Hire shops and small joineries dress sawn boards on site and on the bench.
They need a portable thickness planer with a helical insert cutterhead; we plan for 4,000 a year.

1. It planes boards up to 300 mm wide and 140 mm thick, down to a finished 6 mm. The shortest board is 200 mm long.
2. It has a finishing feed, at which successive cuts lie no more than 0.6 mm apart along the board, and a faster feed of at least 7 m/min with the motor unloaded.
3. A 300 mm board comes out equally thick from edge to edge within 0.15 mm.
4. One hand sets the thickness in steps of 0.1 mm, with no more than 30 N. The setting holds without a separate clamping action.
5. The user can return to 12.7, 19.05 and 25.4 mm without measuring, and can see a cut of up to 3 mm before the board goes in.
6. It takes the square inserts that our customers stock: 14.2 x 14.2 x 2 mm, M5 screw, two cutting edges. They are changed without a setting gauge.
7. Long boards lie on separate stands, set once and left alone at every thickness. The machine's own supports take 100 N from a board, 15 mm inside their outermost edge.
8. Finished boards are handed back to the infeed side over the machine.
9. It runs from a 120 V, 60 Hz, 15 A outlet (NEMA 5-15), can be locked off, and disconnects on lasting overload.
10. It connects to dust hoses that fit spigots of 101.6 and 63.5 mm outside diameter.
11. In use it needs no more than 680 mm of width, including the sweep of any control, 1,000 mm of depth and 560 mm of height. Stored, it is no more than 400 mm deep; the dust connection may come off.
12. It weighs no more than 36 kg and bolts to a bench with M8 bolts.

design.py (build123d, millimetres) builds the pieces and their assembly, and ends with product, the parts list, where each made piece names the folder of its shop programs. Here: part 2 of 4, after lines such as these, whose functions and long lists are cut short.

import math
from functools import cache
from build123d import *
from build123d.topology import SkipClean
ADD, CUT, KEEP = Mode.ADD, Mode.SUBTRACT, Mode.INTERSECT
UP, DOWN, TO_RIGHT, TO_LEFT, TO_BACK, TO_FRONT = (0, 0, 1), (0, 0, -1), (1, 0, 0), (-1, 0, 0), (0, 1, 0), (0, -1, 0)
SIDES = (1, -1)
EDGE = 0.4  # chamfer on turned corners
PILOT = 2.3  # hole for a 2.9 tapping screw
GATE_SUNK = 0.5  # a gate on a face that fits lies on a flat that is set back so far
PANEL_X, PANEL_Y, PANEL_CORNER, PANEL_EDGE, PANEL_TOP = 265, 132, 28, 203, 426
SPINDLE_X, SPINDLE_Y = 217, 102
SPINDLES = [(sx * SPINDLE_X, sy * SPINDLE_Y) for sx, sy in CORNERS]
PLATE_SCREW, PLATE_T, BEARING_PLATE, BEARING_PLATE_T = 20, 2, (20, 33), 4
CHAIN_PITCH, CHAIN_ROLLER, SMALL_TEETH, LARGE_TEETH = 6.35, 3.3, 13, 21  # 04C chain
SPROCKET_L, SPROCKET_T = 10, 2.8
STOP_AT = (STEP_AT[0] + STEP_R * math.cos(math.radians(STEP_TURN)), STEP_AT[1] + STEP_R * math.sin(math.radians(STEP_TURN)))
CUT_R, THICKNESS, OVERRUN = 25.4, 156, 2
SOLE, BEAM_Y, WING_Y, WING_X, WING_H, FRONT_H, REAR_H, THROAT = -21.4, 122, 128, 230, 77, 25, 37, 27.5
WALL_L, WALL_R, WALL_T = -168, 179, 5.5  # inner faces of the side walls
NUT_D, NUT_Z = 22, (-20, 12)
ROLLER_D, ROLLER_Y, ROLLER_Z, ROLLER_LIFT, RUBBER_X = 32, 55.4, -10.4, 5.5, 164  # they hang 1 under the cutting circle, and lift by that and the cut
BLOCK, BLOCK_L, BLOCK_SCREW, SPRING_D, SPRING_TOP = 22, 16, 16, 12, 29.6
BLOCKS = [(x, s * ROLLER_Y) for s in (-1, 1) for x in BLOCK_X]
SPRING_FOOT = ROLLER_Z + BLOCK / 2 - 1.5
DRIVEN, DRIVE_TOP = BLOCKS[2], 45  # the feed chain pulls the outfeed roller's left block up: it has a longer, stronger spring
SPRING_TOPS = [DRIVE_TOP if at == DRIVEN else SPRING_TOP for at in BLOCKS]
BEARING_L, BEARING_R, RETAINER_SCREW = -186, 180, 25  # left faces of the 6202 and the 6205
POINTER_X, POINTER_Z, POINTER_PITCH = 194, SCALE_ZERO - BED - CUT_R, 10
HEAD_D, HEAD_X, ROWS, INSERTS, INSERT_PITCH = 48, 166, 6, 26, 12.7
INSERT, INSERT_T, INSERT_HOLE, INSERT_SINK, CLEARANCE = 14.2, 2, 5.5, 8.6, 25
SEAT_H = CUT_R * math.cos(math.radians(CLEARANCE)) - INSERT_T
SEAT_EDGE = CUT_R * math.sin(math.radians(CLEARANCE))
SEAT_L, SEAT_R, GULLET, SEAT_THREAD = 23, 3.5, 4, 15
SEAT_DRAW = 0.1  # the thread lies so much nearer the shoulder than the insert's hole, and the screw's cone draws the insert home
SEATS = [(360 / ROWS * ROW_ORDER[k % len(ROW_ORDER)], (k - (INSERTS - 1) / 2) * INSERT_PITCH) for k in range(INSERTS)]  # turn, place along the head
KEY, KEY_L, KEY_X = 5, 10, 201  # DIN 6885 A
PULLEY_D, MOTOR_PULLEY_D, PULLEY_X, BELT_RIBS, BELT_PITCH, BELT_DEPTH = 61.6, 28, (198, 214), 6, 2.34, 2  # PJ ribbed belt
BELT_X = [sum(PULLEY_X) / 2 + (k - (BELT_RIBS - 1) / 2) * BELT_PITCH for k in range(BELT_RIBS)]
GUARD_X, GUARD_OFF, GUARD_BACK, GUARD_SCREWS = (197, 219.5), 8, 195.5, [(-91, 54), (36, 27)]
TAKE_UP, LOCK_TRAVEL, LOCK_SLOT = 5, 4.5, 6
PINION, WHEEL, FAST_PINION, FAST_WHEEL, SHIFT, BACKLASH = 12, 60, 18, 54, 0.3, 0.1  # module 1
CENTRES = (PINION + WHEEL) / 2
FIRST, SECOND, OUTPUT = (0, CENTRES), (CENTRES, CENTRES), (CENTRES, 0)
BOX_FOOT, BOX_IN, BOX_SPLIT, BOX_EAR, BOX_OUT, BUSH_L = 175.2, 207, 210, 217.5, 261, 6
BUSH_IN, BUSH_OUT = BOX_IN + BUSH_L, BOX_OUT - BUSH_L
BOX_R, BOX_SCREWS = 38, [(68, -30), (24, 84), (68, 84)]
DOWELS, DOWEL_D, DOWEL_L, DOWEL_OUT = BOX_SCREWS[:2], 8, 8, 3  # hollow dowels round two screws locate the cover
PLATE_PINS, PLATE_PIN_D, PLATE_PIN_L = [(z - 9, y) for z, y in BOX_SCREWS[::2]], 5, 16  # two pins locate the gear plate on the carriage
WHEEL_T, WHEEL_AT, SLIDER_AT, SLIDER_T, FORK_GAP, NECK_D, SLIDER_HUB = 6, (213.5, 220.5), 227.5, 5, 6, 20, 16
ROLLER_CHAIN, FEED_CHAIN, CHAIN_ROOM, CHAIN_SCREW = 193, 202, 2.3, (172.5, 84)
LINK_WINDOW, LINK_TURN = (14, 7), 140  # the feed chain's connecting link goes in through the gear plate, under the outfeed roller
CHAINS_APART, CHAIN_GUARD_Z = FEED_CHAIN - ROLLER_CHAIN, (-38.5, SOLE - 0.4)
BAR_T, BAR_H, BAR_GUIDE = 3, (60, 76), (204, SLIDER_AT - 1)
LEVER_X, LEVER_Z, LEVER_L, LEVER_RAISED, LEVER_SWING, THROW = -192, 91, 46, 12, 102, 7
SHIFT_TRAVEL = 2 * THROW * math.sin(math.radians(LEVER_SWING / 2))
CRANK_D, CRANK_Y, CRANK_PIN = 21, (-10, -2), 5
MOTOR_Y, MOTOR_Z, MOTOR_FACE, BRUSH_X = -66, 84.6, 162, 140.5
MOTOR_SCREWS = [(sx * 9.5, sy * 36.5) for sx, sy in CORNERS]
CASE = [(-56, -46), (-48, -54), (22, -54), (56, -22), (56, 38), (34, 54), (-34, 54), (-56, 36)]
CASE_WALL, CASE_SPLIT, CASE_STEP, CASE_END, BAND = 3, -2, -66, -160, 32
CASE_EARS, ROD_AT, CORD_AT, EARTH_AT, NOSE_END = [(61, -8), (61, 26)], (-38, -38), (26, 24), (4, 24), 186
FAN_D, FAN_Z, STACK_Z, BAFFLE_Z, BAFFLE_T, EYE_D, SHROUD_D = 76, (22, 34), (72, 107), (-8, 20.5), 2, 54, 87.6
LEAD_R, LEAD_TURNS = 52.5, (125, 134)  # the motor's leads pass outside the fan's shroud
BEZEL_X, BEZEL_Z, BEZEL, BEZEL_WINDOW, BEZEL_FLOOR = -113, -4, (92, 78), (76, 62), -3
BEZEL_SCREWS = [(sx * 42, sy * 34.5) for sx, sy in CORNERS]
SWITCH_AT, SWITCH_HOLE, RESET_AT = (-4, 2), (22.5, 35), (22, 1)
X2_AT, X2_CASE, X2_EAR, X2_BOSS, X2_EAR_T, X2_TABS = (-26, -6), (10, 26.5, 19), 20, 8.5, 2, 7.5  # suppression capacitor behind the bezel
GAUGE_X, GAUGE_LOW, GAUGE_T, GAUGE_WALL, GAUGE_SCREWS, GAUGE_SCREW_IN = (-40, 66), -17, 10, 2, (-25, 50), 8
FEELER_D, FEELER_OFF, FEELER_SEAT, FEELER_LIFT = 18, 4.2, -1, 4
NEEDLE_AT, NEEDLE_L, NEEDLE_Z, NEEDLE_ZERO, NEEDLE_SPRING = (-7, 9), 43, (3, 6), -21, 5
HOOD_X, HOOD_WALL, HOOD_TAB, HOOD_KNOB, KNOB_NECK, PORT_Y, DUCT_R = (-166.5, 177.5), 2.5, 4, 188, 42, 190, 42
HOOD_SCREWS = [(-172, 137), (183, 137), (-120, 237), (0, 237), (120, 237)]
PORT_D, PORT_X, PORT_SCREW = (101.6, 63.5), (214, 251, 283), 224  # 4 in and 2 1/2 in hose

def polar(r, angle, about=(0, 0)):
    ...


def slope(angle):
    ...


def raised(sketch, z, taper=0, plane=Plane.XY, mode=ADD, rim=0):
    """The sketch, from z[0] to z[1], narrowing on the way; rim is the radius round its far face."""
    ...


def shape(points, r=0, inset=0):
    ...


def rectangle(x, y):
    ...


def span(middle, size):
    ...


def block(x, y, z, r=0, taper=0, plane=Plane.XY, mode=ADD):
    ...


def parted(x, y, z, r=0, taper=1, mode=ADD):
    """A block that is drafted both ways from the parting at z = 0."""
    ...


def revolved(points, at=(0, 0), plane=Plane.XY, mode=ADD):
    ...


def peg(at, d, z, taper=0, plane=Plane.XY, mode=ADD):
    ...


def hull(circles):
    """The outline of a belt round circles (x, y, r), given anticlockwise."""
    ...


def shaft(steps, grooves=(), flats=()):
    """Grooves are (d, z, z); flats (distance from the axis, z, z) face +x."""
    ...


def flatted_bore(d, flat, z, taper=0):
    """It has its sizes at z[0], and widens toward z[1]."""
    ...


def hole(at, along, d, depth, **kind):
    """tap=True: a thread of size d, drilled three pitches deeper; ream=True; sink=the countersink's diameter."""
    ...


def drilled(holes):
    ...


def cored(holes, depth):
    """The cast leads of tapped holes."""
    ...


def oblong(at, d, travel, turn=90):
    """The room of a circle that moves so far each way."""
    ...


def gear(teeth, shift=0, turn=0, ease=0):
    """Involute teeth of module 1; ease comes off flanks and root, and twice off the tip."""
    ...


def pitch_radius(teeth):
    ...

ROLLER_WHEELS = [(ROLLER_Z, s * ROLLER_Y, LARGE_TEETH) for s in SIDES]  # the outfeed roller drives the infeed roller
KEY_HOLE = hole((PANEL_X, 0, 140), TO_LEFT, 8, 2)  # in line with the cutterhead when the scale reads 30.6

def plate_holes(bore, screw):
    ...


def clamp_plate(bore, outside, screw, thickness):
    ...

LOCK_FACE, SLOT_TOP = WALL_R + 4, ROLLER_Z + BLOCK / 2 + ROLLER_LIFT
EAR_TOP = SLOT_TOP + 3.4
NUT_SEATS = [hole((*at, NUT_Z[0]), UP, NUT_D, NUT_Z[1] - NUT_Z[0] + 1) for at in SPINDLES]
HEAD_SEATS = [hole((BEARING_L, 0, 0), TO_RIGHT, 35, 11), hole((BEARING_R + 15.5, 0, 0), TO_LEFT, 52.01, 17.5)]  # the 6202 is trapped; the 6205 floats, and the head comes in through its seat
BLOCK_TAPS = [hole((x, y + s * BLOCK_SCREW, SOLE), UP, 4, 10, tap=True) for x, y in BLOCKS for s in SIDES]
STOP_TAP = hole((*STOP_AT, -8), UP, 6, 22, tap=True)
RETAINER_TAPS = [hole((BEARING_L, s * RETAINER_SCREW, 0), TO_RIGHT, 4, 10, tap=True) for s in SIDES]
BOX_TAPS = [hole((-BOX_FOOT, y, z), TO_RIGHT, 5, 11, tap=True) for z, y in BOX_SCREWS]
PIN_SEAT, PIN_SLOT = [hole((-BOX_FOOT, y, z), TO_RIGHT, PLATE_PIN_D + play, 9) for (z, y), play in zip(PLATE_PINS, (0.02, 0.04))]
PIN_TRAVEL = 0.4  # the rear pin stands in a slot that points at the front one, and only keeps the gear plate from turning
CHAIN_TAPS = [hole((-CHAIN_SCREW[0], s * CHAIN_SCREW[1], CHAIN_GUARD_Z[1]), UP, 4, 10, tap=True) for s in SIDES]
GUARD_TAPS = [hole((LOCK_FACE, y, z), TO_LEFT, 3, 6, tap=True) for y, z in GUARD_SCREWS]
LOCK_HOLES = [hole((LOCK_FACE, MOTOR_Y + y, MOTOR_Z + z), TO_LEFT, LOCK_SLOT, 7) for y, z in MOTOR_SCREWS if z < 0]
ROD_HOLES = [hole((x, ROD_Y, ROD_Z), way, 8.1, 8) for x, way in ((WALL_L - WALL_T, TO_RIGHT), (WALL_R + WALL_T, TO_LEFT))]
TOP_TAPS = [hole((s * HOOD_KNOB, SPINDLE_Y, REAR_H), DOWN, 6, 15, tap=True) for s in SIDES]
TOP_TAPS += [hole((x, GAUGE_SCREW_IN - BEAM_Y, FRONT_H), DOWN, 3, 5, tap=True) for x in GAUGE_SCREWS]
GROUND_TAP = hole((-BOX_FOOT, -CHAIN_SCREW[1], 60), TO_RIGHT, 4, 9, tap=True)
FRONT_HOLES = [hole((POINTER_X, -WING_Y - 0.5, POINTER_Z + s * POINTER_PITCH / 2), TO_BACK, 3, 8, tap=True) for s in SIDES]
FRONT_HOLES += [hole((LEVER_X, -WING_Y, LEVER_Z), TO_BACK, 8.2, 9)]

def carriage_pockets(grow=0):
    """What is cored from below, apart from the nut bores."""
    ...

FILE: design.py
@cache
def carriage_casting():
    left, right, across = (WALL_L - WALL_T, WALL_L), (WALL_R, WALL_R + WALL_T), (WALL_L - 3, WALL_R + 3)
    with BuildPart() as frame:
        parted(across, (-BEAM_Y, -THROAT), (SOLE, FRONT_H))
        parted(across, (THROAT, BEAM_Y), (SOLE, REAR_H))
        parted(across, (-THROAT - 4.5, -THROAT), (SOLE, REAR_H))  # chip breaker
        parted(left, (1 - WING_Y, 88), (SOLE, WING_H))
        parted(right, (1 - WING_Y, -40), (SOLE, 62))
        for x in (left, right):
            parted(x, (1 - WING_Y, BEAM_Y), (SOLE, REAR_H))
        wing = (-WING_Y, 6.5 - WING_Y)
        parted((-WING_X, WALL_L), wing, (SOLE, WING_H))
        parted(span(LEVER_X, 24), wing, (SOLE, LEVER_Z + 10))
        parted((WALL_R, WING_X), wing, (SOLE, WING_H))
        block(span(POINTER_X, 12), (-WING_Y - 0.5, 2 - WING_Y), span(POINTER_Z, 20))
        for x, y in SPINDLES:
            wall = WALL_L - 2 if x < 0 else WALL_R + 2
            parted((wall, x), span(y, 4.6), (-18, NUT_Z[1] - 1), taper=1.5)
            parted((wall, x), (y - 14 if y > 0 else 3 - WING_Y, y + 14), (-2, 2), taper=3)
            for end in NUT_Z:
                peg((x, y), NUT_D + 9, (0, end), 1.5)
        for (x, y), top in zip(BLOCKS, SPRING_TOPS):
            parted(span(x, BLOCK_L), span(y, 2 * BLOCK_SCREW + 9.5), (SOLE, EAR_TOP), 1)
            peg((x, y), 19.5, (0, top + 3.5), 1)
        for h, foot in ((BOX_TAPS[0], -2), (BOX_TAPS[2], CHAIN_GUARD_Z[1]), (GROUND_TAP, CHAIN_GUARD_Z[1])):  # ribs for gearbox, chain guard and earth
            parted((-BOX_FOOT - 0.8, WALL_L - 1), span(h["at"][1], 11), (foot, h["at"][2] + 7), taper=0.55)
        for x in ((WALL_R + 2, HOOD_KNOB + 6.5), span(-HOOD_KNOB, 13)):
            parted(x, span(SPINDLE_Y, 11.6), (-18, REAR_H), 3)
        for root, wide, top in ((SPINDLES[0], 6, NUT_Z[1] - 1), ((WALL_R + BLOCK_L - 2, -ROLLER_Y - BLOCK_SCREW), 5, EAR_TOP - 1)):  # two arms carry the depth stop
            arm = Vector(root) - Vector(STOP_AT)
            with Locations(Location(STOP_AT, math.degrees(math.atan2(arm.Y, arm.X)))):
                parted((0, arm.length), span(0, wide), (-7, top))
                block((10, arm.length), span(0, wide), (0, -18), taper=1)
        parted(span(SPINDLE_X, 4.6), (3 - WING_Y, -SPINDLE_Y), (-18, NUT_Z[1] - 1))
        for end in (-8, NUT_Z[1]):
            peg(STOP_AT, 13, (0, end), 2)
        for x, bosses in (((BEARING_L - 0.9, WALL_L), [(0, 43), (RETAINER_SCREW, 8.6), (-RETAINER_SCREW, 8.6)]), ((WALL_R, BEARING_R + 15.5), [(0, 61)])):
            with BuildPart() as boss:
                for y, d in bosses:
                    peg((y, 0), d, x, plane=Plane.YZ)
                parted(x, (-40, 40), (-40, 40), mode=KEEP)
            add(boss.part)
        add(carriage_pockets(), mode=CUT)
        for at in SPINDLES:
            for end in NUT_Z:
                peg(at, NUT_D - 0.8, (end, 0), 0.4 / abs(end) * 57.3, mode=CUT)
        cored(BLOCK_TAPS + CHAIN_TAPS, 12)
        cored(TOP_TAPS[:2] + [STOP_TAP], 16)
        for s in SIDES:
            peg((s * HOOD_KNOB, SPINDLE_Y), 7.6, (-18, 19.5), 1.6, mode=CUT)
        for x, y, _ in (h["at"] for h in BLOCK_TAPS):
            peg((x + math.copysign(0.8, x), y), 4.8, (EAR_TOP, -7.5), 3, mode=CUT)
        add(carriage_cores(), mode=CUT)
    return frame.part


def carriage_cores():
    """The two pins that core the bearing seats."""
    with BuildPart() as pins:
        revolved([(0, BEARING_L - 2), (17.2, BEARING_L - 2), (16.7, BEARING_L + 10.5), (15.3, BEARING_L + 10.5), (15, WALL_L + 1), (0, WALL_L + 1)], plane=Plane.YZ)
        peg((0, 0), 51.4, (BEARING_R + 17, WALL_R - 1), 2, Plane.YZ)
    return pins.part


SPOT_FACES, LOCK_PAD = [(h, 13) for h in BOX_TAPS + [PIN_SEAT, PIN_SLOT, GROUND_TAP]] + [(h, 11) for h in GUARD_TAPS], 16


def make_carriage():
    with BuildPart() as frame:
        add(carriage_casting())
        for x, y in BLOCKS:
            block(span(x, BLOCK_L + 6), span(y, BLOCK + 0.1), (SOLE, SLOT_TOP), mode=CUT)
        block((BEARING_L - 2, BEARING_L), (-31, 31), (-24, 24), mode=CUT)
        for h, d in SPOT_FACES:
            peg((0, 0), d, (-3, 0), plane=Plane(h["at"], z_dir=h["along"]), mode=CUT)
        for h in LOCK_HOLES:
            for d, depth in ((LOCK_PAD, 0), (LOCK_SLOT, h["depth"])):
                raised(oblong(h["at"][1:], d, LOCK_TRAVEL), (LOCK_FACE - depth, LOCK_FACE + 3), plane=Plane.YZ, mode=CUT)
        raised(oblong(PIN_SLOT["at"][1:], PIN_SLOT["d"], PIN_TRAVEL, 0), (-BOX_FOOT - 1, PIN_SLOT["depth"] - BOX_FOOT), plane=Plane.YZ, mode=CUT)
        drilled(NUT_SEATS + HEAD_SEATS + BLOCK_TAPS + CHAIN_TAPS + [PIN_SEAT, STOP_TAP] + RETAINER_TAPS + BOX_TAPS + GUARD_TAPS + ROD_HOLES + TOP_TAPS + FRONT_HOLES + [GROUND_TAP])
    return frame.part


# ---- Cutterhead and belt drive; z runs along the machine's x

HEAD = [BEARING_L - 2.5, (15.01, BEARING_L + 11), (20, -HEAD_X), (HEAD_D, HEAD_X), (31, BEARING_R), (25.01, BEARING_R + 14.8), (14.98, 206.8), (12, 216.3)]
HEAD_RELIEF, HEAD_TAP = (10.2, 206.8, 208.8), hole((0, 0, HEAD[0]), UP, 8, 20, tap=True)
HEAD_CLIP, HEAD_PILOT = (14.3, BEARING_L - 1.1, BEARING_L), hole((0, 0, HEAD[0]), UP, 10, 5)  # DIN 471 groove; the pilot centres the pinion
SOCKET, SOCKET_Z, SOCKET_HOLE = 4.05, (HEAD[-1][1] - 6, HEAD[-1][1]), hole((0, 0, HEAD[-1][1]), DOWN, 4.2, 9)  # a 4 mm hex key turns and holds the head
KEY_FLOOR = 4.5
SEAT_SCREW = SEAT_EDGE - INSERT / 2 - SEAT_DRAW
SEAT_POCKETS = [(SEAT_EDGE - INSERT, SEAT_H), (SEAT_EDGE - INSERT_T - 0.2, SEAT_H - GULLET)]  # shoulder and floor of the seat, then of the gullet


def make_cutterhead():
    with BuildPart() as pocket:
        for shoulder, floor in SEAT_POCKETS:
            block((shoulder, HEAD_D / 2 + 4), span(0, SEAT_L), (-floor, -HEAD_D / 2 - 1), SEAT_R, plane=Plane.XZ)
        peg((SEAT_SCREW, 0), 5, (-SEAT_H, SEAT_THREAD - SEAT_H), plane=Plane.XZ)
        peg((SEAT_SCREW, 0), 4.2, (-SEAT_H, SEAT_THREAD + 2.4 - SEAT_H), plane=Plane.XZ)
    with BuildPart() as head:
        shaft(HEAD, [HEAD_RELIEF, HEAD_CLIP])
        block(span(0, KEY), span(KEY_X, KEY_L), (-KEY_FLOOR, -10), KEY / 2 - 0.01, plane=Plane.XZ, mode=CUT)
        drilled([HEAD_TAP, HEAD_PILOT, SOCKET_HOLE])
        hexagon(SOCKET, SOCKET_Z, CUT)
        with SkipClean(), Locations([Pos(0, 0, z) * Rot(0, 0, turn) for turn, z in SEATS]):
            add(ring(20, (HEAD_D, *span(0, INSERT_PITCH))), clean=False)  # one land for each insert
            add(pocket.part, mode=CUT, clean=False)
    return head.part


def make_bearing_retainer():
    return clamp_plate(29, 42, RETAINER_SCREW, PLATE_T)


def belt_grooves(d):
    for x in BELT_X:
        half = 0.25 + BELT_DEPTH * slope(20)
        revolved([(d / 2 - BELT_DEPTH, x - 0.25), (d / 2, x - half), (d / 2, x + half), (d / 2 - BELT_DEPTH, x + 0.25)], mode=CUT)


HEAD_PULLEY, PULLEY_RECESS, KEYWAY_TO = [BEARING_R + 15, (31, PULLEY_X[0]), (PULLEY_D, PULLEY_X[1])], (46, 209), 9.8
MOTOR_PULLEY = [188, (22, PULLEY_X[0]), (MOTOR_PULLEY_D, PULLEY_X[1])]
PULLEY_TAP = hole((11, 0, 193), TO_LEFT, 5, 8, tap=True)


def make_head_pulley():
    with BuildPart() as pulley:
        shaft(HEAD_PULLEY)
        belt_grooves(PULLEY_D)
        peg((0, 0), PULLEY_RECESS[0], (PULLEY_RECESS[1], PULLEY_X[1]), mode=CUT)
        peg((0, 0), 15, (HEAD_PULLEY[0], PULLEY_X[1]), mode=CUT)
        block((0, KEYWAY_TO), span(0, KEY), (HEAD_PULLEY[0], PULLEY_X[1]), mode=CUT)
    return pulley.part


def make_motor_pulley():
    with BuildPart() as pulley:
        shaft(MOTOR_PULLEY)
        belt_grooves(MOTOR_PULLEY_D)
        peg((0, 0), 10, (MOTOR_PULLEY[0], PULLEY_X[1]), mode=CUT)
        drilled([PULLEY_TAP])
    return pulley.part


BELT_TURN = math.degrees(math.atan2(MOTOR_Z, MOTOR_Y))


def belt_line(out, longer=0):
    return hull([(0, 0, PULLEY_D / 2 + out), (*polar(longer, BELT_TURN, (MOTOR_Y, MOTOR_Z)), MOTOR_PULLEY_D / 2 + out)])


def guard_body(inset):
    with BuildPart() as body:
        raised(belt_line(GUARD_OFF - inset, TAKE_UP), (GUARD_X[0], GUARD_X[1] - inset), 1, rim=3.5 - inset)
    return body.part


def guard_ears(z):
    for at, toward in zip(GUARD_SCREWS, ((-62, 66), (20, 20))):
        raised(hull([(*at, 5.5), (*toward, 6)]), z)


def make_belt_guard():
    z = (GUARD_X[0], GUARD_X[0] + 2.5)
    with BuildPart() as guard:
        add(guard_body(0))
        guard_ears(z)
        add(guard_body(2.2), mode=CUT)
        for at in GUARD_SCREWS:
            peg(at, 3.4, z, mode=CUT)
        peg((0, 0), KEY_HOLE["d"], span(GUARD_X[1], 6), mode=CUT)
    return guard.part


def make_inner_guard():
    """It shuts the belt guard from behind; its collar runs up to the motor's nose."""
    z, motor = (GUARD_X[0], GUARD_BACK), (MOTOR_Y, MOTOR_Z)
    with BuildPart() as guard:
        raised(belt_line(GUARD_OFF, TAKE_UP), z)
        guard_ears(z)
        raised(oblong(motor, MOTOR_PULLEY_D + 5, TAKE_UP, BELT_TURN), (GUARD_BACK, NOSE_END + 0.5), 1)
        raised(oblong(motor, MOTOR_PULLEY_D + 1.8, TAKE_UP, BELT_TURN), (GUARD_X[0], NOSE_END), 1, mode=CUT)
        for at in GUARD_SCREWS:
            peg(at, 7.6, (GUARD_BACK, LOCK_FACE), 1)
            peg(at, 3.8, (LOCK_FACE, GUARD_X[0]), 0.7, mode=CUT)
        peg((0, 0), PULLEY_D + 1.4, z, mode=CUT)  # round the bearing boss
        block(span(-ROLLER_Y, 12), (0, SPRING_TOP + 5), z, 2, mode=CUT)  # round the roller spring's boss
        raised(oblong(LOCK_HOLES[0]["at"][1:], LOCK_SLOT, LOCK_TRAVEL), z, mode=CUT)  # for the key of a lock screw
    return guard.part


# ---- Feed rollers; z runs leftward

ROLLER_SEAT, SPROCKET_FACE = ROLLER_CHAIN + SPROCKET_T / 2 - CHAINS_APART, FEED_CHAIN + SPROCKET_T / 2
ROLLER_SHAFT = [-WALL_R - BLOCK_L, (11.94, 3 - WALL_R), (20, -WALL_L - 3), (11.94, ROLLER_SEAT), (9.95, SPROCKET_FACE + 2.6)]
ROLLER_CLIP, ROLLER_FLAT = (8, SPROCKET_FACE + 0.1, SPROCKET_FACE + 1.2), (4, ROLLER_SEAT, ROLLER_SHAFT[-1][1])


def make_roller_shaft():
    with BuildPart() as core:
        shaft(ROLLER_SHAFT, [ROLLER_CLIP], [ROLLER_FLAT])
    return core.part


def make_roller_rubber():
    with BuildPart() as rubber:
        shaft([-RUBBER_X, (ROLLER_D, RUBBER_X)])
        peg((0, 0), 20, (-RUBBER_X, RUBBER_X), mode=CUT)
    return rubber.part


SPRING_SEAT = hole((0, BLOCK / 2, BLOCK_L / 2), TO_FRONT, SPRING_D + 0.5, 1.5, flat=True)


def block_blank(bore):
    with BuildPart() as bearing:
        block(span(0, BLOCK), span(0, BLOCK), (-0.3, BLOCK_L), 1)
        block(span(0, BLOCK + 6), span(0, BLOCK), (-2.8, -0.3), 1)  # flange: takes the end thrust
        peg((0, 0), bore, (-3, BLOCK_L), mode=CUT)
    return bearing.part


def make_bearing_block():
    with BuildPart() as bearing:
        add(block_blank(12))
        drilled([SPRING_SEAT])
    return bearing.part


KEEPER = rectangle(span(0, 2 * BLOCK_SCREW + 12), span(0, BLOCK_L - 2))


def make_retaining_plate():
    with BuildPart() as plate:
        raised(shape(KEEPER, 3), (0, PLATE_T))
        for *at, d in plate_holes(0, BLOCK_SCREW)[1:]:
            peg(at, d, (0, PLATE_T), mode=CUT)
    return plate.part


def coil(d, wire, length):
    with BuildPart() as spring:
        revolved(rectangle((d / 2 - wire, d / 2), (0, length)))
    return spring.part


ROLLER_SPRING = (SPRING_D, 2, SPRING_TOP - SPRING_FOOT)

DRIVE_SPRING = (SPRING_D, 2.3, DRIVE_TOP - SPRING_FOOT)
GAUGE_SPRING = (5.5, 0.4, 16)


def make_roller_spring():
    return coil(*ROLLER_SPRING)


def make_drive_spring():
    return coil(*DRIVE_SPRING)


CHAIN_WALL_R, CHAIN_WALL_T = pitch_radius(LARGE_TEETH) + 3 + CHAIN_ROOM, 3.4  # the wall round the feed chains
TRAY_Y, TRAY_R, TRAY_X = ROLLER_Y + CHAIN_WALL_R + CHAIN_WALL_T, 14, -185


def tray_body(inset, end=0.3 - BOX_IN):
    low, top = CHAIN_GUARD_Z
    with BuildPart() as body:
        raised(shape([(0.5 - TRAY_Y, low), (TRAY_Y - 0.5, low), (TRAY_Y + 0.7, 0), (-TRAY_Y - 0.7, 0)], TRAY_R - inset, inset), (end, TRAY_X), plane=Plane.YZ)
        block((end, TRAY_X - inset), span(0, 3 * TRAY_Y), (top, low), taper=1, mode=KEEP)
    return body.part


def make_chain_guard():
    """A tray under both feed chains; the gear plate shuts its outer side and its top."""
    z, keeper = (CHAIN_GUARD_Z[1], CHAIN_GUARD_Z[1] - PLATE_T), BLOCK_SCREW + 7
    with BuildPart() as guard:
        add(tray_body(0))
        for y in (span(0, 2 * (ROLLER_Y - keeper)), *[(s * (ROLLER_Y + keeper), s * (CHAIN_SCREW[1] + 5.5)) for s in SIDES]):  # flange, clear of the retaining plates
            block((TRAY_X - 10, WALL_L), y, z, 2)
        add(tray_body(2, -BOX_SPLIT), mode=CUT)
        for h in CHAIN_TAPS:
            peg(h["at"][:2], 4.5, z, mode=CUT)
    return guard.part


# ---- Feed gearbox, packed with grease; x is up, y is back, z runs leftward

AXES, BAR_SLOT = (FIRST, SECOND, OUTPUT), (BAR_H[1] - BAR_H[0] + 0.3, BAR_T + 0.3)
BUSH_SEATS = [hole((*at, BUSH_IN), DOWN, 12, BUSH_L + 1) for at in AXES]
COVER_SEATS = [hole((*at, BUSH_OUT), UP, 12, BUSH_L + 1) for at in AXES]
DOWEL_SEATS = [hole((*at, BOX_SPLIT), DOWN, DOWEL_D + 0.02, DOWEL_L - DOWEL_OUT) for at in DOWELS]
PIN_HOLES = [hole((*at, BOX_SPLIT), DOWN, PLATE_PIN_D - 0.02, BOX_SPLIT - BOX_FOOT + 1) for at in PLATE_PINS]
COVER_DOWELS = [hole((*at, BOX_SPLIT), UP, DOWEL_D + 0.02, DOWEL_OUT + 0.3) for at in DOWELS]
SEAL_D, SEAL_T, SEAL_FACE, TUBE_END = 17, 3, BUSH_IN - 0.5, 190  # lip seal 10 x 17 x 3
SEAL_SEAT, NECK_HOLE = hole((0, 0, SEAL_FACE), DOWN, SEAL_D, SEAL_T), hole((0, 0, SEAL_FACE), DOWN, 10.5, SEAL_FACE - TUBE_END + 4)
LUG_HOLE = hole((LEVER_Z, CRANK_Y[0] - 8, -LEVER_X), TO_BACK, 8.2, 10)
PLUNGER_TAP = hole((LEVER_Z, sum(CRANK_Y) / 2, BUSH_IN + 2), DOWN, 5, 12, tap=True)


def box_outline(inset=0):
    return hull([(*at, r - inset) for at, r in ((FIRST, BOX_R), ((20 - BOX_R, 0), 20), (OUTPUT, BOX_R), ((66, 0), 18), (SECOND, BOX_R))])


def chain_outline(out):
    """Round both chains, with the rollers fully lifted."""
    lifted, corner = ROLLER_Z + ROLLER_LIFT, (CHAIN_GUARD_Z[0] + TRAY_R, TRAY_Y - TRAY_R)
    return hull([(*OUTPUT, pitch_radius(SMALL_TEETH) + 3 + CHAIN_ROOM + out), (lifted, ROLLER_Y, CHAIN_WALL_R + out), (*corner, TRAY_R - CHAIN_WALL_T + out),
                 (corner[0], -corner[1], TRAY_R - CHAIN_WALL_T + out), (lifted, -ROLLER_Y, CHAIN_WALL_R + out)])


def box_ears(z):
    for at in BOX_SCREWS:
        raised(hull([(*at, 7), (CENTRES + 12, at[1] * 0.5, 12)]), z, 3)


@cache
def gear_plate_casting():
    y, rim = sum(CRANK_Y) / 2, 181
    with BuildPart() as hood:  # a wall round the chains, which reaches to the carriage
        raised(chain_outline(CHAIN_WALL_T), (BOX_SPLIT, rim), 1)
        raised(chain_outline(0.6), (rim, BOX_IN), 1.3, mode=CUT)
        block((-50, SOLE + 0.5), span(0, 3 * TRAY_Y), (rim, BOX_IN), taper=1, mode=CUT)
        for s in SIDES:  # over the roller springs' bosses
            block((SPRING_FOOT, 45), span(s * ROLLER_Y, 23), (rim, 187), taper=3, mode=CUT)
    with BuildPart() as plate:
        add(hood.part)
        raised(box_outline(), (BOX_SPLIT, BOX_IN), 1.5)
        box_ears((BOX_SPLIT, BOX_IN))
        block((BAR_H[1], LEVER_Z + 8), (y - 13, y + 7), (BOX_SPLIT, BOX_IN), 3, 3)
        block(span(LEVER_Z, 15), (CRANK_Y[0] - 6.5, CRANK_Y[0]), (BOX_IN + 1, -LEVER_X - 7), 2, 1.5)  # lug of the lever shaft
        peg((LEVER_Z, y), 11, (BOX_SPLIT, BUSH_IN + 2), 3)
        for at in AXES:
            peg(at, 19, (BOX_SPLIT, BUSH_IN), 3)
            peg(at, 11.6, (BUSH_IN, BOX_IN), 3.5, mode=CUT)
        for end in BAR_GUIDE:  # guide of the shift bar
            block((BAR_H[0] - 3.2, BAR_H[1] + 3), span(0, BAR_T + 7), (BOX_SPLIT, end), 3, 1.5)
            block(span(sum(BAR_H) / 2, BAR_SLOT[0] - 0.2), span(0, BAR_SLOT[1] - 0.2), (end, BOX_SPLIT), taper=1.2, mode=CUT)
        for at in PLATE_PINS:
            peg(at, 10, (BOX_SPLIT, BOX_FOOT), 1.2)
        for at in BOX_SCREWS:
            peg(at, 13.6, (BOX_IN, BOX_FOOT), 1.2)
            peg(at, 7.3, (BOX_FOOT, BOX_SPLIT), 1.7, mode=CUT)
        for at in PLATE_PINS:
            peg(at, 4.5, (BOX_FOOT, BOX_FOOT + 16), 2, mode=CUT)
        peg((0, 0), SEAL_D + 7, (BOX_SPLIT, SEAL_FACE), 3)
        peg((0, 0), SEAL_D - 0.6, (SEAL_FACE, BOX_SPLIT), 4.5, mode=CUT)
        peg((0, 0), 14.5, (BOX_IN, TUBE_END), 1.2)  # keeps the chains' slack runs off the pinion's neck
        peg((0, 0), 9.9, (TUBE_END, BOX_SPLIT), 2, mode=CUT)
        link, (length, width) = polar(pitch_radius(LARGE_TEETH), LINK_TURN, ROLLER_WHEELS[0]), LINK_WINDOW
        raised(oblong(link, width, (length - width) / 2, LINK_TURN + 90), (BOX_SPLIT, BOX_IN), -3, mode=CUT)
    return plate.part


def make_gear_plate():
    with BuildPart() as plate:
        add(gear_plate_casting())
        block(span(sum(BAR_H) / 2, BAR_SLOT[0]), span(0, BAR_SLOT[1]), BAR_GUIDE, mode=CUT)
        drilled(BUSH_SEATS + DOWEL_SEATS + PIN_HOLES + [LUG_HOLE, PLUNGER_TAP, SEAL_SEAT, NECK_HOLE])
    return plate.part


def cover_body(inset):
    with BuildPart() as body:
        raised(box_outline(inset), (BOX_SPLIT, BOX_OUT - inset), 1.5, rim=4.5 - inset)
    return body.part


@cache
def gear_cover_casting():
    with BuildPart() as cover:
        add(cover_body(0))
        box_ears((BOX_SPLIT, BOX_SPLIT + 3))
        for at in BOX_SCREWS:
            peg(at, 13, (BOX_SPLIT + 2, BOX_EAR), 3)
            peg(at, 6.2, (BOX_EAR, BOX_SPLIT), 2.5, mode=CUT)
        add(cover_body(3), mode=CUT)
        for at in AXES:
            peg(at, 19.5, (BOX_OUT - 2, BUSH_OUT), 3)
            peg(at, 11.6, (BUSH_OUT, BOX_OUT), 3.5, mode=CUT)
    return cover.part


def make_gear_cover():
    with BuildPart() as cover:
        add(gear_cover_casting())
        drilled(COVER_SEATS + COVER_DOWELS)
    return cover.part


PINION_D = PINION + 2 + 2 * SHIFT
JOURNAL, SHAFT_IN, SHAFT_OUT = 7.95, BUSH_IN + 0.2, BUSH_OUT - 0.2
PILOT_END = -HEAD[0] - HEAD_PILOT["depth"]
HEAD_PINION = [PILOT_END - 12, (8, PILOT_END), (9.99, SHAFT_IN), (PINION_D, WHEEL_AT[1] - 0.5), (9.5, SLIDER_AT - 1.5)]
PINION_RELIEF, PINION_FLATS = (6.2, PILOT_END - 2, PILOT_END), (4, WHEEL_AT[1], HEAD_PINION[-1][1])
FIRST_SHAFT = [BOX_IN + 0.5, (JOURNAL, SHAFT_IN), (10.03, WHEEL_AT[0] + WHEEL_T), (PINION_D, SLIDER_AT), (10, SHAFT_OUT), (JOURNAL, BOX_OUT - 0.5)]
SECOND_COLLAR = WHEEL_AT[1] + 2 * WHEEL_T  # the fast pinion and the wheel are pressed home against it
SECOND_SHAFT = [BOX_IN + 0.5, (JOURNAL, SHAFT_IN), (10.03, SECOND_COLLAR), (PINION_D, SHAFT_OUT), (JOURNAL, BOX_OUT - 0.5)]
SECOND_NECK = (9.6, SECOND_COLLAR + 3.5, SHAFT_OUT - 5.8)
OUTPUT_AT = SPROCKET_FACE - SPROCKET_L
OUTPUT_SHAFT = [OUTPUT_AT - 2.6, (JOURNAL, SHAFT_IN), (9.95, SHAFT_OUT), (JOURNAL, BOX_OUT - 0.5)]
OUTPUT_CLIP, OUTPUT_FLATS = (6, OUTPUT_AT - 1, OUTPUT_AT - 0.1), [(3.2, OUTPUT_SHAFT[0], SPROCKET_FACE), (4, SHAFT_IN, SHAFT_OUT)]


def toothed(steps, neck=None):
    """Where a pinion shaft carries its teeth."""
    k = [d for d, _ in steps[1:]].index(PINION_D)
    return neck[2] if neck else steps[k][1], steps[k + 1][1]


def pinion_shaft(steps, teeth, grooves=()):
    with BuildPart() as gaps:
        peg((0, 0), PINION_D + 2, teeth)
        raised(gear(PINION, SHIFT), teeth, mode=CUT)
    with BuildPart() as pinion:
        shaft(steps, grooves)
        add(gaps.part, mode=CUT)
    return pinion.part


def make_head_pinion():
    """It is screwed into the head through the gear plate's seal."""
    x, *z = PINION_FLATS
    with BuildPart() as pinion:
        add(pinion_shaft(HEAD_PINION, toothed(HEAD_PINION), [PINION_RELIEF]))
        for s in SIDES:
            block((s * x, s * (x + 3)), (-8, 8), z, mode=CUT)  # spanner flats
    return pinion.part


def make_first_shaft():
    return pinion_shaft(FIRST_SHAFT, toothed(FIRST_SHAFT))


def make_second_shaft():
    return pinion_shaft(SECOND_SHAFT, toothed(SECOND_SHAFT, SECOND_NECK), [SECOND_NECK])


def make_output_shaft():
    with BuildPart() as output:
        shaft(OUTPUT_SHAFT, [OUTPUT_CLIP], OUTPUT_FLATS)
    return output.part


def make_gear_wheel(bore=10):
    with BuildPart() as wheel:
        raised(gear(WHEEL, -SHIFT, 0.5), (0, WHEEL_T))
        peg((0, 0), bore, (0, WHEEL_T), mode=CUT)
    return wheel.part


def shifted_teeth(teeth, z, shift=0, turn=0):
    """Teeth that slide into mesh: their ends at z[1] are pointed, from a land that spares the punch's edge."""
    raised(gear(teeth, shift, turn), (z[0], z[1] - 0.6))
    loft([Pos(0, 0, z[1] - down) * gear(teeth, shift, turn, ease) for down, ease in ((0.6, 0.15), (0, 0.5))], ruled=True)


def make_fast_pinion(bore=10):
    with BuildPart() as pinion:
        shifted_teeth(FAST_PINION, (0, WHEEL_T))
        peg((0, 0), bore, (0, WHEEL_T), mode=CUT)
    return pinion.part


def make_fast_wheel(bore=SLIDER_HUB):
    with BuildPart() as wheel:
        shifted_teeth(FAST_WHEEL, (0, SLIDER_T), 0, 0.5)
        peg((0, 0), bore, (0, SLIDER_T), mode=CUT)
    return wheel.part


SLIDER_SEAT = SLIDER_HUB + 0.04


def make_sliding_gear(seat=SLIDER_SEAT):
    """The slow wheel; the fast wheel is pressed onto its hub, and the fork runs between the two."""
    length = 2 * SLIDER_T + FORK_GAP
    with BuildPart() as cluster:
        shifted_teeth(WHEEL, (length - SLIDER_T, length), -SHIFT, 0.5)
        peg((0, 0), NECK_D, (SLIDER_T, length))
        peg((0, 0), seat, (0, length))
        flatted_bore(10.08, 4.07, (0, length))
    return cluster.part


YOKE, FORK_AT = -LEVER_X - SHIFT_TRAVEL / 2, SLIDER_AT + SLIDER_T + FORK_GAP / 2
BAR_TIP, BAR_STEP = FORK_AT + 6, sum(BAR_H) / 2
BAR_PINS = [(FORK_AT + z, (BAR_STEP + BAR_H[1]) / 2) for z in (-5.5, 2.5)]
FORK_HOLES = [hole((h - CENTRES, 6, z - FORK_AT), TO_FRONT, 3, 14) for z, h in BAR_PINS]
FORK_TOP, FORK_R = BAR_H[1] - CENTRES + 0.5, NECK_D / 2 + 7


def make_shift_bar():
    """x runs leftward, y up."""
    left, right, top = *span(YOKE, 2 * (BAR_GUIDE[0] + LEVER_X) - SHIFT_TRAVEL), LEVER_Z + THROW + 3
    with BuildPart() as bar:
        with BuildSketch():
            Polygon((left, BAR_H[0]), (BAR_GUIDE[1], BAR_H[0]), (BAR_GUIDE[1], BAR_STEP), (BAR_TIP, BAR_STEP), (BAR_TIP, BAR_H[1]), (right, BAR_H[1]), (right, top), (left, top), align=None)
            Polygon(*rectangle(span(YOKE, CRANK_PIN + 0.2), (LEVER_Z + 1.5, top)), align=None, mode=CUT)  # yoke for the crank's pin
        extrude(amount=BAR_T)
        for at in BAR_PINS:
            peg(at, 3, (0, BAR_T), mode=CUT)
    return bar.part


def fork_casting():
    """About the output shaft's axis, in the middle of the groove."""
    r, step, ends = NECK_D / 2 + 0.4, BAR_STEP - CENTRES, (BAR_GUIDE[1] - FORK_AT, BAR_TIP - FORK_AT)
    with BuildPart() as fork:
        for s in SIDES:
            raised(hull([(0, 0, FORK_R), (FORK_TOP - 5, 0, 5)]), (0, s * 2.2))
        raised(oblong((-r, 0), 2 * r, r, 0), (-3, 3), mode=CUT)
        block((-2 * r, -4), (-2 * r, 2 * r), (-3, 3), mode=CUT)
        for s in SIDES:
            peg((0, s * (r + 3.2)), 5.4, span(0, FORK_GAP - 0.3))  # pads: they push at the height of the axis
        parted((step, FORK_TOP - 0.3), (-4, 4), ends, taper=0.8)  # clevis for the bar
        for end in ends:
            block((step - 0.2 - 2 * abs(end) * slope(0.8), FORK_TOP + 1), span(0, BAR_T + 0.1 + 2 * abs(end) * slope(0.8)), (end, 0), taper=0.8, mode=CUT)
    return fork.part


def make_shift_fork():
    with BuildPart() as fork:
        add(fork_casting())
        drilled(FORK_HOLES)
    return fork.part


def make_shift_crank():
    """Seen from the front in the fast setting; z runs forward."""
    z = (-CRANK_Y[1], -CRANK_Y[0])
    with BuildPart() as crank:
        peg((0, 0), CRANK_D, z, 1)
        peg(polar(THROW, 90 - LEVER_SWING / 2), CRANK_PIN, (z[0], -BAR_T / 2), 1)
        flatted_bore(8.05, 3.25, z[::-1], 0.7)
        for turn in (180, 180 - LEVER_SWING):  # detents
            with Locations(Rot(0, 0, turn)):
                raised(shape([(CRANK_D / 2 - 1.4, 0), (CRANK_D / 2 + 1, -2.4), (CRANK_D / 2 + 1, 2.4)]), z[::-1], 0.7, mode=CUT)
    return crank.part


LEVER_Y = PANEL_Y + 2
LEVER_SHAFT = [-CRANK_Y[1], (8, LEVER_Y + 4)]
LEVER_CLIP = (6, WING_Y - 6, WING_Y - 5.1)
LEVER_FLATS = [(3.2, LEVER_SHAFT[0], -CRANK_Y[0]), (3.2, WING_Y - 2, LEVER_Y + 4)]
LEVER_TAP = hole((0, 0, LEVER_Y + 4), DOWN, 4, 9, tap=True)


def make_lever_shaft():
    with BuildPart() as rod:
        shaft(LEVER_SHAFT, [LEVER_CLIP], LEVER_FLATS)
        drilled([LEVER_TAP])
    return rod.part


def lever_body(inset):
    with BuildPart() as body:
        raised(shape(rectangle((-LEVER_L, 7.2), (-7.2, 7.2)), 6.5 - inset, inset), (LEVER_Y, LEVER_Y + 7 - inset), 2, rim=1.5 - inset / 2)
    return body.part


def make_speed_lever():
    with BuildPart() as lever:
        add(lever_body(0))
        add(lever_body(2.2), mode=CUT)
        peg((0, 0), 13, (LEVER_Y + 6, WING_Y + 0.3), 1)
        with Locations(Rot(0, 0, LEVER_RAISED)):
            flatted_bore(8.1, 3.25, (LEVER_Y + 4, WING_Y), 0.6)
        peg((0, 0), 4.5, (LEVER_Y, LEVER_Y + 8), mode=CUT)
    return lever.part


# ---- Motor housings; x is back, y up, z runs along the machine's x

CASE_FACE = MOTOR_FACE + CASE_WALL


def case_body(inset, z, rim=0):
    raised(shape(CASE, 10 - inset, inset), z, 1, rim=rim)


def motor_case(inset):
    with BuildPart() as body:
        case_body(inset, (CASE_SPLIT, CASE_FACE - inset), 3 - 2 * inset / 3)
    return body.part


def brush_port(s, reach=60):
    with BuildPart() as port:
        revolved([(0, s * 46), (11.2, s * 46), (11.4, s * 52.3), (14, s * 52.3), (15.5, s * 58), (16, s * reach), (0, s * reach)], (0, BRUSH_X), Plane.YZ)
    return port.part


def make_motor_housing():
    with BuildPart() as housing:
        add(motor_case(0))
        peg((0, 0), 36, (CASE_FACE - 1, NOSE_END), 2)  # nose round the shaft
        for at in MOTOR_SCREWS:
            if at[1] < 0:
                peg(at, 12, (CASE_FACE - 1, WALL_R + (MOTOR_Z + at[1] - 6) * slope(1)), 1)
        for at in CASE_EARS:
            raised(hull([(*at, 5), (at[0] - 7, at[1], 5)]), (CASE_SPLIT, CASE_SPLIT + 9), 1)
        add(motor_case(CASE_WALL), mode=CUT)
        peg((0, 0), 30.4, (MOTOR_FACE, 183.5), 2, mode=CUT)
        peg((0, 0), 12, (183, 187), mode=CUT)
        for at, d in [(at, 5.5) for at in MOTOR_SCREWS] + [(ROD_AT, 8.2)]:
            peg(at, d, (MOTOR_FACE - 1, WALL_R + 2), -0.6, mode=CUT)
        for at in CASE_EARS:
            peg(at, 5, (CASE_SPLIT, CASE_SPLIT + 9), mode=CUT)  # M4 insert
        with Locations([Rot(0, 0, turn + a) for turn in (0, 180) for a in range(-45, 46, 15)]):
            block((22, 43), (-1.5, 1.5), span(MOTOR_FACE, 8), 1.4, mode=CUT)  # air outlet
        add([brush_port(s) for s in SIDES], mode=CUT)
    return housing.part


STEP_IN = 3 + (CASE_SPLIT - CASE_STEP) * slope(1)
BEZEL_PLACE = Plane((CASE[0][0] + STEP_IN + (CASE_STEP - BEZEL_X) * slope(1), BEZEL_Z, BEZEL_X), x_dir=(-slope(1), 0, 1), z_dir=(-1, 0, -slope(1)))


def switch_case(inset):
    with BuildPart() as body:
        case_body(inset, (CASE_SPLIT, CASE_STEP + inset))
        raised(shape(CASE, 3.5 if inset else 6, inset + STEP_IN), (CASE_STEP, CASE_END + inset), 1, rim=3 - 2 * inset / 3)
        if inset:
            raised(shape(CASE, 3.5, inset + STEP_IN), (CASE_STEP, CASE_STEP + inset))
    return body.part


def bezel_opening():
    with BuildPart() as opening:
        block(span(0, BEZEL_WINDOW[0]), span(0, BEZEL_WINDOW[1]), (2, -CASE_WALL - 0.5), 3, 2, BEZEL_PLACE)
        for at in BEZEL_SCREWS:
            peg(at, PILOT, (-6, 2), plane=BEZEL_PLACE)
    return opening.part

def make_switch_housing():
    with BuildPart() as housing:
        add(switch_case(0))
        for a, b in zip(CASE[3:] + CASE[:1], CASE[4:] + CASE[:2]):  # ribbed band
            along = Vector(b) - Vector(a)
            count = int(along.length / 4) - 1
            with Locations([Location((Vector(a) + Vector(b)) / 2 + along.normalized() * 4 * (k - (count - 1) / 2), (0, 0, math.degrees(math.atan2(along.Y, along.X)))) for k in range(count)]):
                block((-1.2, 1.2), (-0.9, 2), (CASE_SPLIT, CASE_SPLIT - BAND), taper=0.8)
        for at in CASE_EARS:
            raised(hull([(*at, 5), (at[0] - 7, at[1], 5)]), (CASE_SPLIT, CASE_SPLIT - 3.5), 1)
            peg(at, 4.5, (CASE_SPLIT, CASE_SPLIT - 3.5), mode=CUT)
        with BuildPart() as room:
            add(switch_case(CASE_WALL))
            for v in {v for u, v in BEZEL_SCREWS}:  # ribs for the bezel's screws
                raised(shape([(-46, v - 3.3), (45.5, v - 2.5), (45.5, v + 2.5), (-46, v + 3.3)]), (-1, -4.8), plane=BEZEL_PLACE, mode=CUT)
            for k, wall in enumerate((CASE[3][0], CASE[5][1]) * 2):  # ribs that the fan baffle stands on
                with Locations(Rot(0, 0, 90 * k)):
                    block((wall - 6.8, wall + 2), span(0, 2.8), (CASE_STEP + 2, BAFFLE_Z[0]), taper=0.6, mode=CUT)
        add(room.part, mode=CUT)
        end = span(CASE_END, 8)
        peg(ROD_AT, 8.2, end, mode=CUT)
        peg(EARTH_AT, 8, end, mode=CUT)  # grommet of the earth core
        with BuildPart() as cord:  # cut-out for the strain relief
            peg(CORD_AT, 15.9, end)
            block(span(CORD_AT[0], 20), span(CORD_AT[1], 14.3), end, mode=KEEP)
        add(cord.part, mode=CUT)
        with Locations([(0, y) for y in range(-24, 9, 6)]):
            block((-24, 32), (-1.5, 1.5), end, 1.4, mode=CUT)  # air inlet
        add(bezel_opening(), mode=CUT)
    return housing.part


BAFFLE_PLAY = 0.15
BAFFLE_GATE = (CASE[0][0] + CASE_WALL + BAFFLE_PLAY + GATE_SUNK, 0, CASE_SPLIT)


def baffle_room(inset):
    with BuildPart() as room:
        case_body(CASE_WALL + inset, (BAFFLE_Z[0], BAFFLE_Z[1] - inset))
    return room.part


def make_fan_baffle():
    """The fan draws through its grille and blows along its shroud into the motor; its skirt is the spigot between the two housings."""
    plate, shroud = (BAFFLE_Z[1] - BAFFLE_T, BAFFLE_Z[1]), (BAFFLE_Z[1], STACK_Z[0])
    with BuildPart() as eye:
        revolved(rectangle((7, EYE_D / 2), plate))
        with PolarLocations(0, 8):
            block((0, EYE_D), span(0, BAFFLE_T), plate, mode=CUT)
    with BuildPart() as baffle:
        for end in BAFFLE_Z:
            case_body(CASE_WALL + BAFFLE_PLAY, (CASE_SPLIT, end))
            block((CASE[0][0], BAFFLE_GATE[0]), span(0, SHROUD_D + 20), (CASE_SPLIT, end), taper=-1, mode=CUT)  # flat of the gate; the other seven sides centre the skirt
        add([baffle_room(BAFFLE_T), eye.part], mode=CUT)
        peg((0, 0), SHROUD_D + 5.4, shroud, 0.55)
        peg((0, 0), SHROUD_D, shroud, -0.55, mode=CUT)
        peg(ROD_AT, 8.6, plate, mode=CUT)
        for turn in LEAD_TURNS:
            peg(polar(LEAD_R, turn), 4, plate, mode=CUT)
        with Locations(Rot(0, 0, sum(LEAD_TURNS) / 2)):
            block(span(SHROUD_D / 2, 12), span(0, 12), (STACK_Z[0], STACK_Z[0] - 10), taper=2, mode=CUT)  # the leads enter here, behind the fan
    return baffle.part


BEZEL_BACK = BEZEL_FLOOR - 2.5


def make_bezel():
    screw_at, boss = (X2_AT[0], X2_AT[1] + X2_EAR), (BEZEL_BACK, BEZEL_BACK - X2_BOSS)
    with BuildPart() as bezel:
        block(span(0, BEZEL[0]), span(0, BEZEL[1]), (0, 2.5), 3, 3)
        block(span(0, BEZEL_WINDOW[0] - 0.6), span(0, BEZEL_WINDOW[1] - 0.6), (0, BEZEL_BACK), 5, 10)
        block(span(0, BEZEL_WINDOW[0] - 4.6), span(0, BEZEL_WINDOW[1] - 4.6), (2.5, BEZEL_FLOOR), 3, 10, mode=CUT)
        block(span(SWITCH_AT[0], SWITCH_HOLE[0]), span(SWITCH_AT[1], SWITCH_HOLE[1]), (-8, 0), mode=CUT)
        peg(RESET_AT, 11.2, (-8, 0), mode=CUT)
        for at in BEZEL_SCREWS:
            peg(at, 3.3, (0, 3), mode=CUT)
        peg(screw_at, 6.2, boss, 1)
        peg(screw_at, PILOT, boss, mode=CUT)
        for s in SIDES:  # ribs that keep the capacitor from turning
            block(span(X2_AT[0] + s * (X2_CASE[0] / 2 + 1), 1.5), span(X2_AT[1], 20), (BEZEL_BACK, BEZEL_BACK - 3), taper=1)
    return bezel.part


PIVOT_ROD = [WALL_L - WALL_T - 3, (8, WALL_R + WALL_T + 3)]
ROD_CLIPS = [(6, WALL_L - WALL_T - 0.4, WALL_L - WALL_T + 0.5), (6, WALL_R + WALL_T - 0.5, WALL_R + WALL_T + 0.4)]


def make_pivot_rod():
    with BuildPart() as rod:
        shaft(PIVOT_ROD, ROD_CLIPS)
    return rod.part


# ---- Depth gauge; seen from the front, with the carriage's face at z = 0

NOSE = (-NEEDLE_AT[0], FEELER_SEAT + 5 - NEEDLE_AT[1])  # middle of the needle's heel, from its pivot


def needle_turn(cut):
    return math.degrees(math.asin((NOSE[1] + cut) / math.hypot(*NOSE)) - math.atan2(NOSE[1], NOSE[0]))


def needle_height(cut):
    return polar(NEEDLE_L, NEEDLE_ZERO + needle_turn(cut), NEEDLE_AT)[1]


def gauge_body(inset):
    with BuildPart() as body:
        raised(shape(rectangle(GAUGE_X, (GAUGE_LOW, FRONT_H + GAUGE_WALL)), 3 - inset, inset), (0, GAUGE_T - inset), 1, rim=1 - inset / 4)
    return body.part


GAUGE_HOLES = [hole((0, GAUGE_LOW, FEELER_OFF), TO_BACK, 5.2, FEELER_SEAT - GAUGE_LOW + 2)]  # for the feeler
GAUGE_HOLES += [hole((x, FRONT_H + GAUGE_WALL, -GAUGE_SCREW_IN), TO_FRONT, 3.4, GAUGE_WALL + 2) for x in GAUGE_SCREWS]


def gauge_moulding():
    inside = GAUGE_T - GAUGE_WALL
    with BuildPart() as housing:
        add(gauge_body(0))
        add(gauge_body(GAUGE_WALL), mode=CUT)
        block((-6, 6), (FEELER_SEAT - 2.2, FEELER_SEAT), (inside, 0), taper=0.6)  # guide of the feeler
        peg(NEEDLE_AT, 3.05, (inside, 0.5), 0.6)
        for s in SIDES:
            block(span(NEEDLE_SPRING + s * 3.8, 1.6), (FRONT_H - 5, FRONT_H + 0.5), (inside, 0.5), taper=1)  # spring seat
        for x in GAUGE_SCREWS:
            block(span(x, 12), (FRONT_H, FRONT_H + GAUGE_WALL), (0, -12), taper=0.55)
        block((29.5, 38.5), (needle_height(0) - 3, needle_height(FEELER_LIFT) + 2.5), (inside, GAUGE_T), 1, mode=CUT)
        for k in range(5):  # ticks, 1/32 in of cut apart
            block((41, 47 if k % 2 else 50), span(needle_height(k * 25.4 / 32), 1), (GAUGE_T - 0.4, GAUGE_T), mode=CUT)
    return housing.part


def make_gauge_housing():
    with BuildPart() as housing:
        add(gauge_moulding())
        drilled(GAUGE_HOLES)
    return housing.part


FEELER_HEAD = [(0.4, -CUT_R), (FEELER_D / 2, 3.2 - CUT_R), (FEELER_D / 2, GAUGE_LOW - FEELER_LIFT)]  # a cone of 20 degrees, which the board's end wedges up
FEELER = FEELER_HEAD + [(2.5, GAUGE_LOW - FEELER_LIFT), (2.5, FEELER_SEAT + 3 - EDGE), (2.5 - EDGE, FEELER_SEAT + 3)]
FEELER_CLIP = (3.2, FEELER_SEAT - 0.1, FEELER_SEAT + 0.6)


def make_feeler():
    with BuildPart() as feeler:
        revolved([(0, FEELER[0][1]), *FEELER, (0, FEELER[-1][1])])
        revolved(rectangle((FEELER_CLIP[0] / 2, 3), FEELER_CLIP[1:]), mode=CUT)
    return feeler.part


def make_gauge_needle():
    tip, seat = polar(NEEDLE_L, NEEDLE_ZERO), (NEEDLE_SPRING - NEEDLE_AT[0], FRONT_H - GAUGE_SPRING[2] - NEEDLE_AT[1])
    z = NEEDLE_Z
    with BuildPart() as needle:
        raised(hull([(0, 0, 3), (*NOSE, 2)]), z)
        raised(hull([(0, 0, 2.8), (*tip, 1.5)]), z)
        peg((0, 0), 5.5, (0.5, GAUGE_T - GAUGE_WALL - 0.3))
        block(span(seat[0], 7), (-4, seat[1]), z)
        block(span(seat[0], 2.6), (0, seat[1] + 3), z)  # spigot for the spring
        peg(tip, 3, (z[1], GAUGE_T))
        peg((0, 0), 3.25, (0, GAUGE_T), mode=CUT)
    return needle.part


def make_gauge_spring():
    return coil(*GAUGE_SPRING)


# ---- Dust hood, parted at z = 0

COLLAR_R = PORT_D[0] / 2 - HOOD_WALL - 0.25


@cache
def duct(inset):
    end = PORT_X[0] + 22
    with BuildPart() as body:
        profile = [(0, HOOD_X[0] - 1.5), (DUCT_R, HOOD_X[0]), (DUCT_R, 196), (COLLAR_R, PORT_X[0] - 2), (COLLAR_R - 0.42, end)]
        revolved([(max(r - inset, 0), x + inset * (k < 2)) for k, (r, x) in enumerate(profile)] + [(0, end)], (PORT_Y, 0), Plane.YZ)
    return body.part


@cache
def hood_body(inset):
    with BuildPart() as body:
        raised(shape([(-THROAT - 5 + 1.5 * inset, 0), (-5 + 0.4 * inset, 25 - inset), (PORT_Y, 29 - inset), (PORT_Y, 0)]), span(0, 400), plane=Plane.YZ)
        raised(shape(rectangle(HOOD_X, (-60, PORT_Y + 20)), 0, inset), (0, 40), 2, mode=KEEP)
        add(duct(inset))
        split(bisect_by=Plane.XY)
    return body.part


def hood_flange(z):
    block((HOOD_SCREWS[0][0] - 5, HOOD_SCREWS[1][0] + 5), (HOOD_SCREWS[0][1] - 5, HOOD_SCREWS[2][1] + 5), z, 5)


def collar_boss(s):
    """The boss inside the collar, for a screw of the hose adapter."""
    peg((PORT_SCREW, PORT_Y), 6.6, (s * (COLLAR_R - 1), s * (COLLAR_R - 7)), 1)
    peg((PORT_SCREW, PORT_Y), PILOT, (s * (COLLAR_R + 2), s * (COLLAR_R - 8)), mode=CUT)


def make_dust_hood():
    with BuildPart() as hood:
        add(hood_body(0))
        hood_flange((0, HOOD_WALL))
        block(span(0, 2 * HOOD_KNOB + 18), (SPINDLE_Y - 12, SPINDLE_Y + 18), (0, HOOD_TAB), 6, 1)
        for at in HOOD_SCREWS:
            peg(at, 6.6, (0, 9), 1)
            peg(at, PILOT, (0, 9), mode=CUT)
        add(hood_body(HOOD_WALL), mode=CUT)
        for s in SIDES:
            peg((s * HOOD_KNOB, SPINDLE_Y), 6.6, (0, HOOD_TAB), mode=CUT)
        collar_boss(1)
    return hood.part


def make_hood_trough():
    with BuildPart() as trough:
        add(duct(0))
        split(bisect_by=Plane.XY, keep=Keep.BOTTOM)
        hood_flange((-HOOD_WALL, 0))
        block(HOOD_X, (BEAM_Y + 0.3, PORT_Y), (-HOOD_WALL, 0))
        add(duct(HOOD_WALL), mode=CUT)
        for at in HOOD_SCREWS:
            peg(at, 3.3, (-HOOD_WALL, 0), mode=CUT)
        collar_boss(-1)
    return trough.part


ADAPTER_HOLES = [hole((0, s * PORT_D[0] / 2, PORT_SCREW), (0, -s, 0), 3.3, 4) for s in SIDES]


def adapter_moulding():
    (a, b), (x0, x1, x2), w = (d / 2 for d in PORT_D), PORT_X, HOOD_WALL
    with BuildPart() as adapter:
        revolved([(a, x0), (a - 0.65, x1), (b, x1), (b - 0.55, x2), (b - 0.55 - w, x2), (b - w + 0.05, x1 - w), (a - w - 0.6, x1 - w), (a - w, x0)])
    return adapter.part
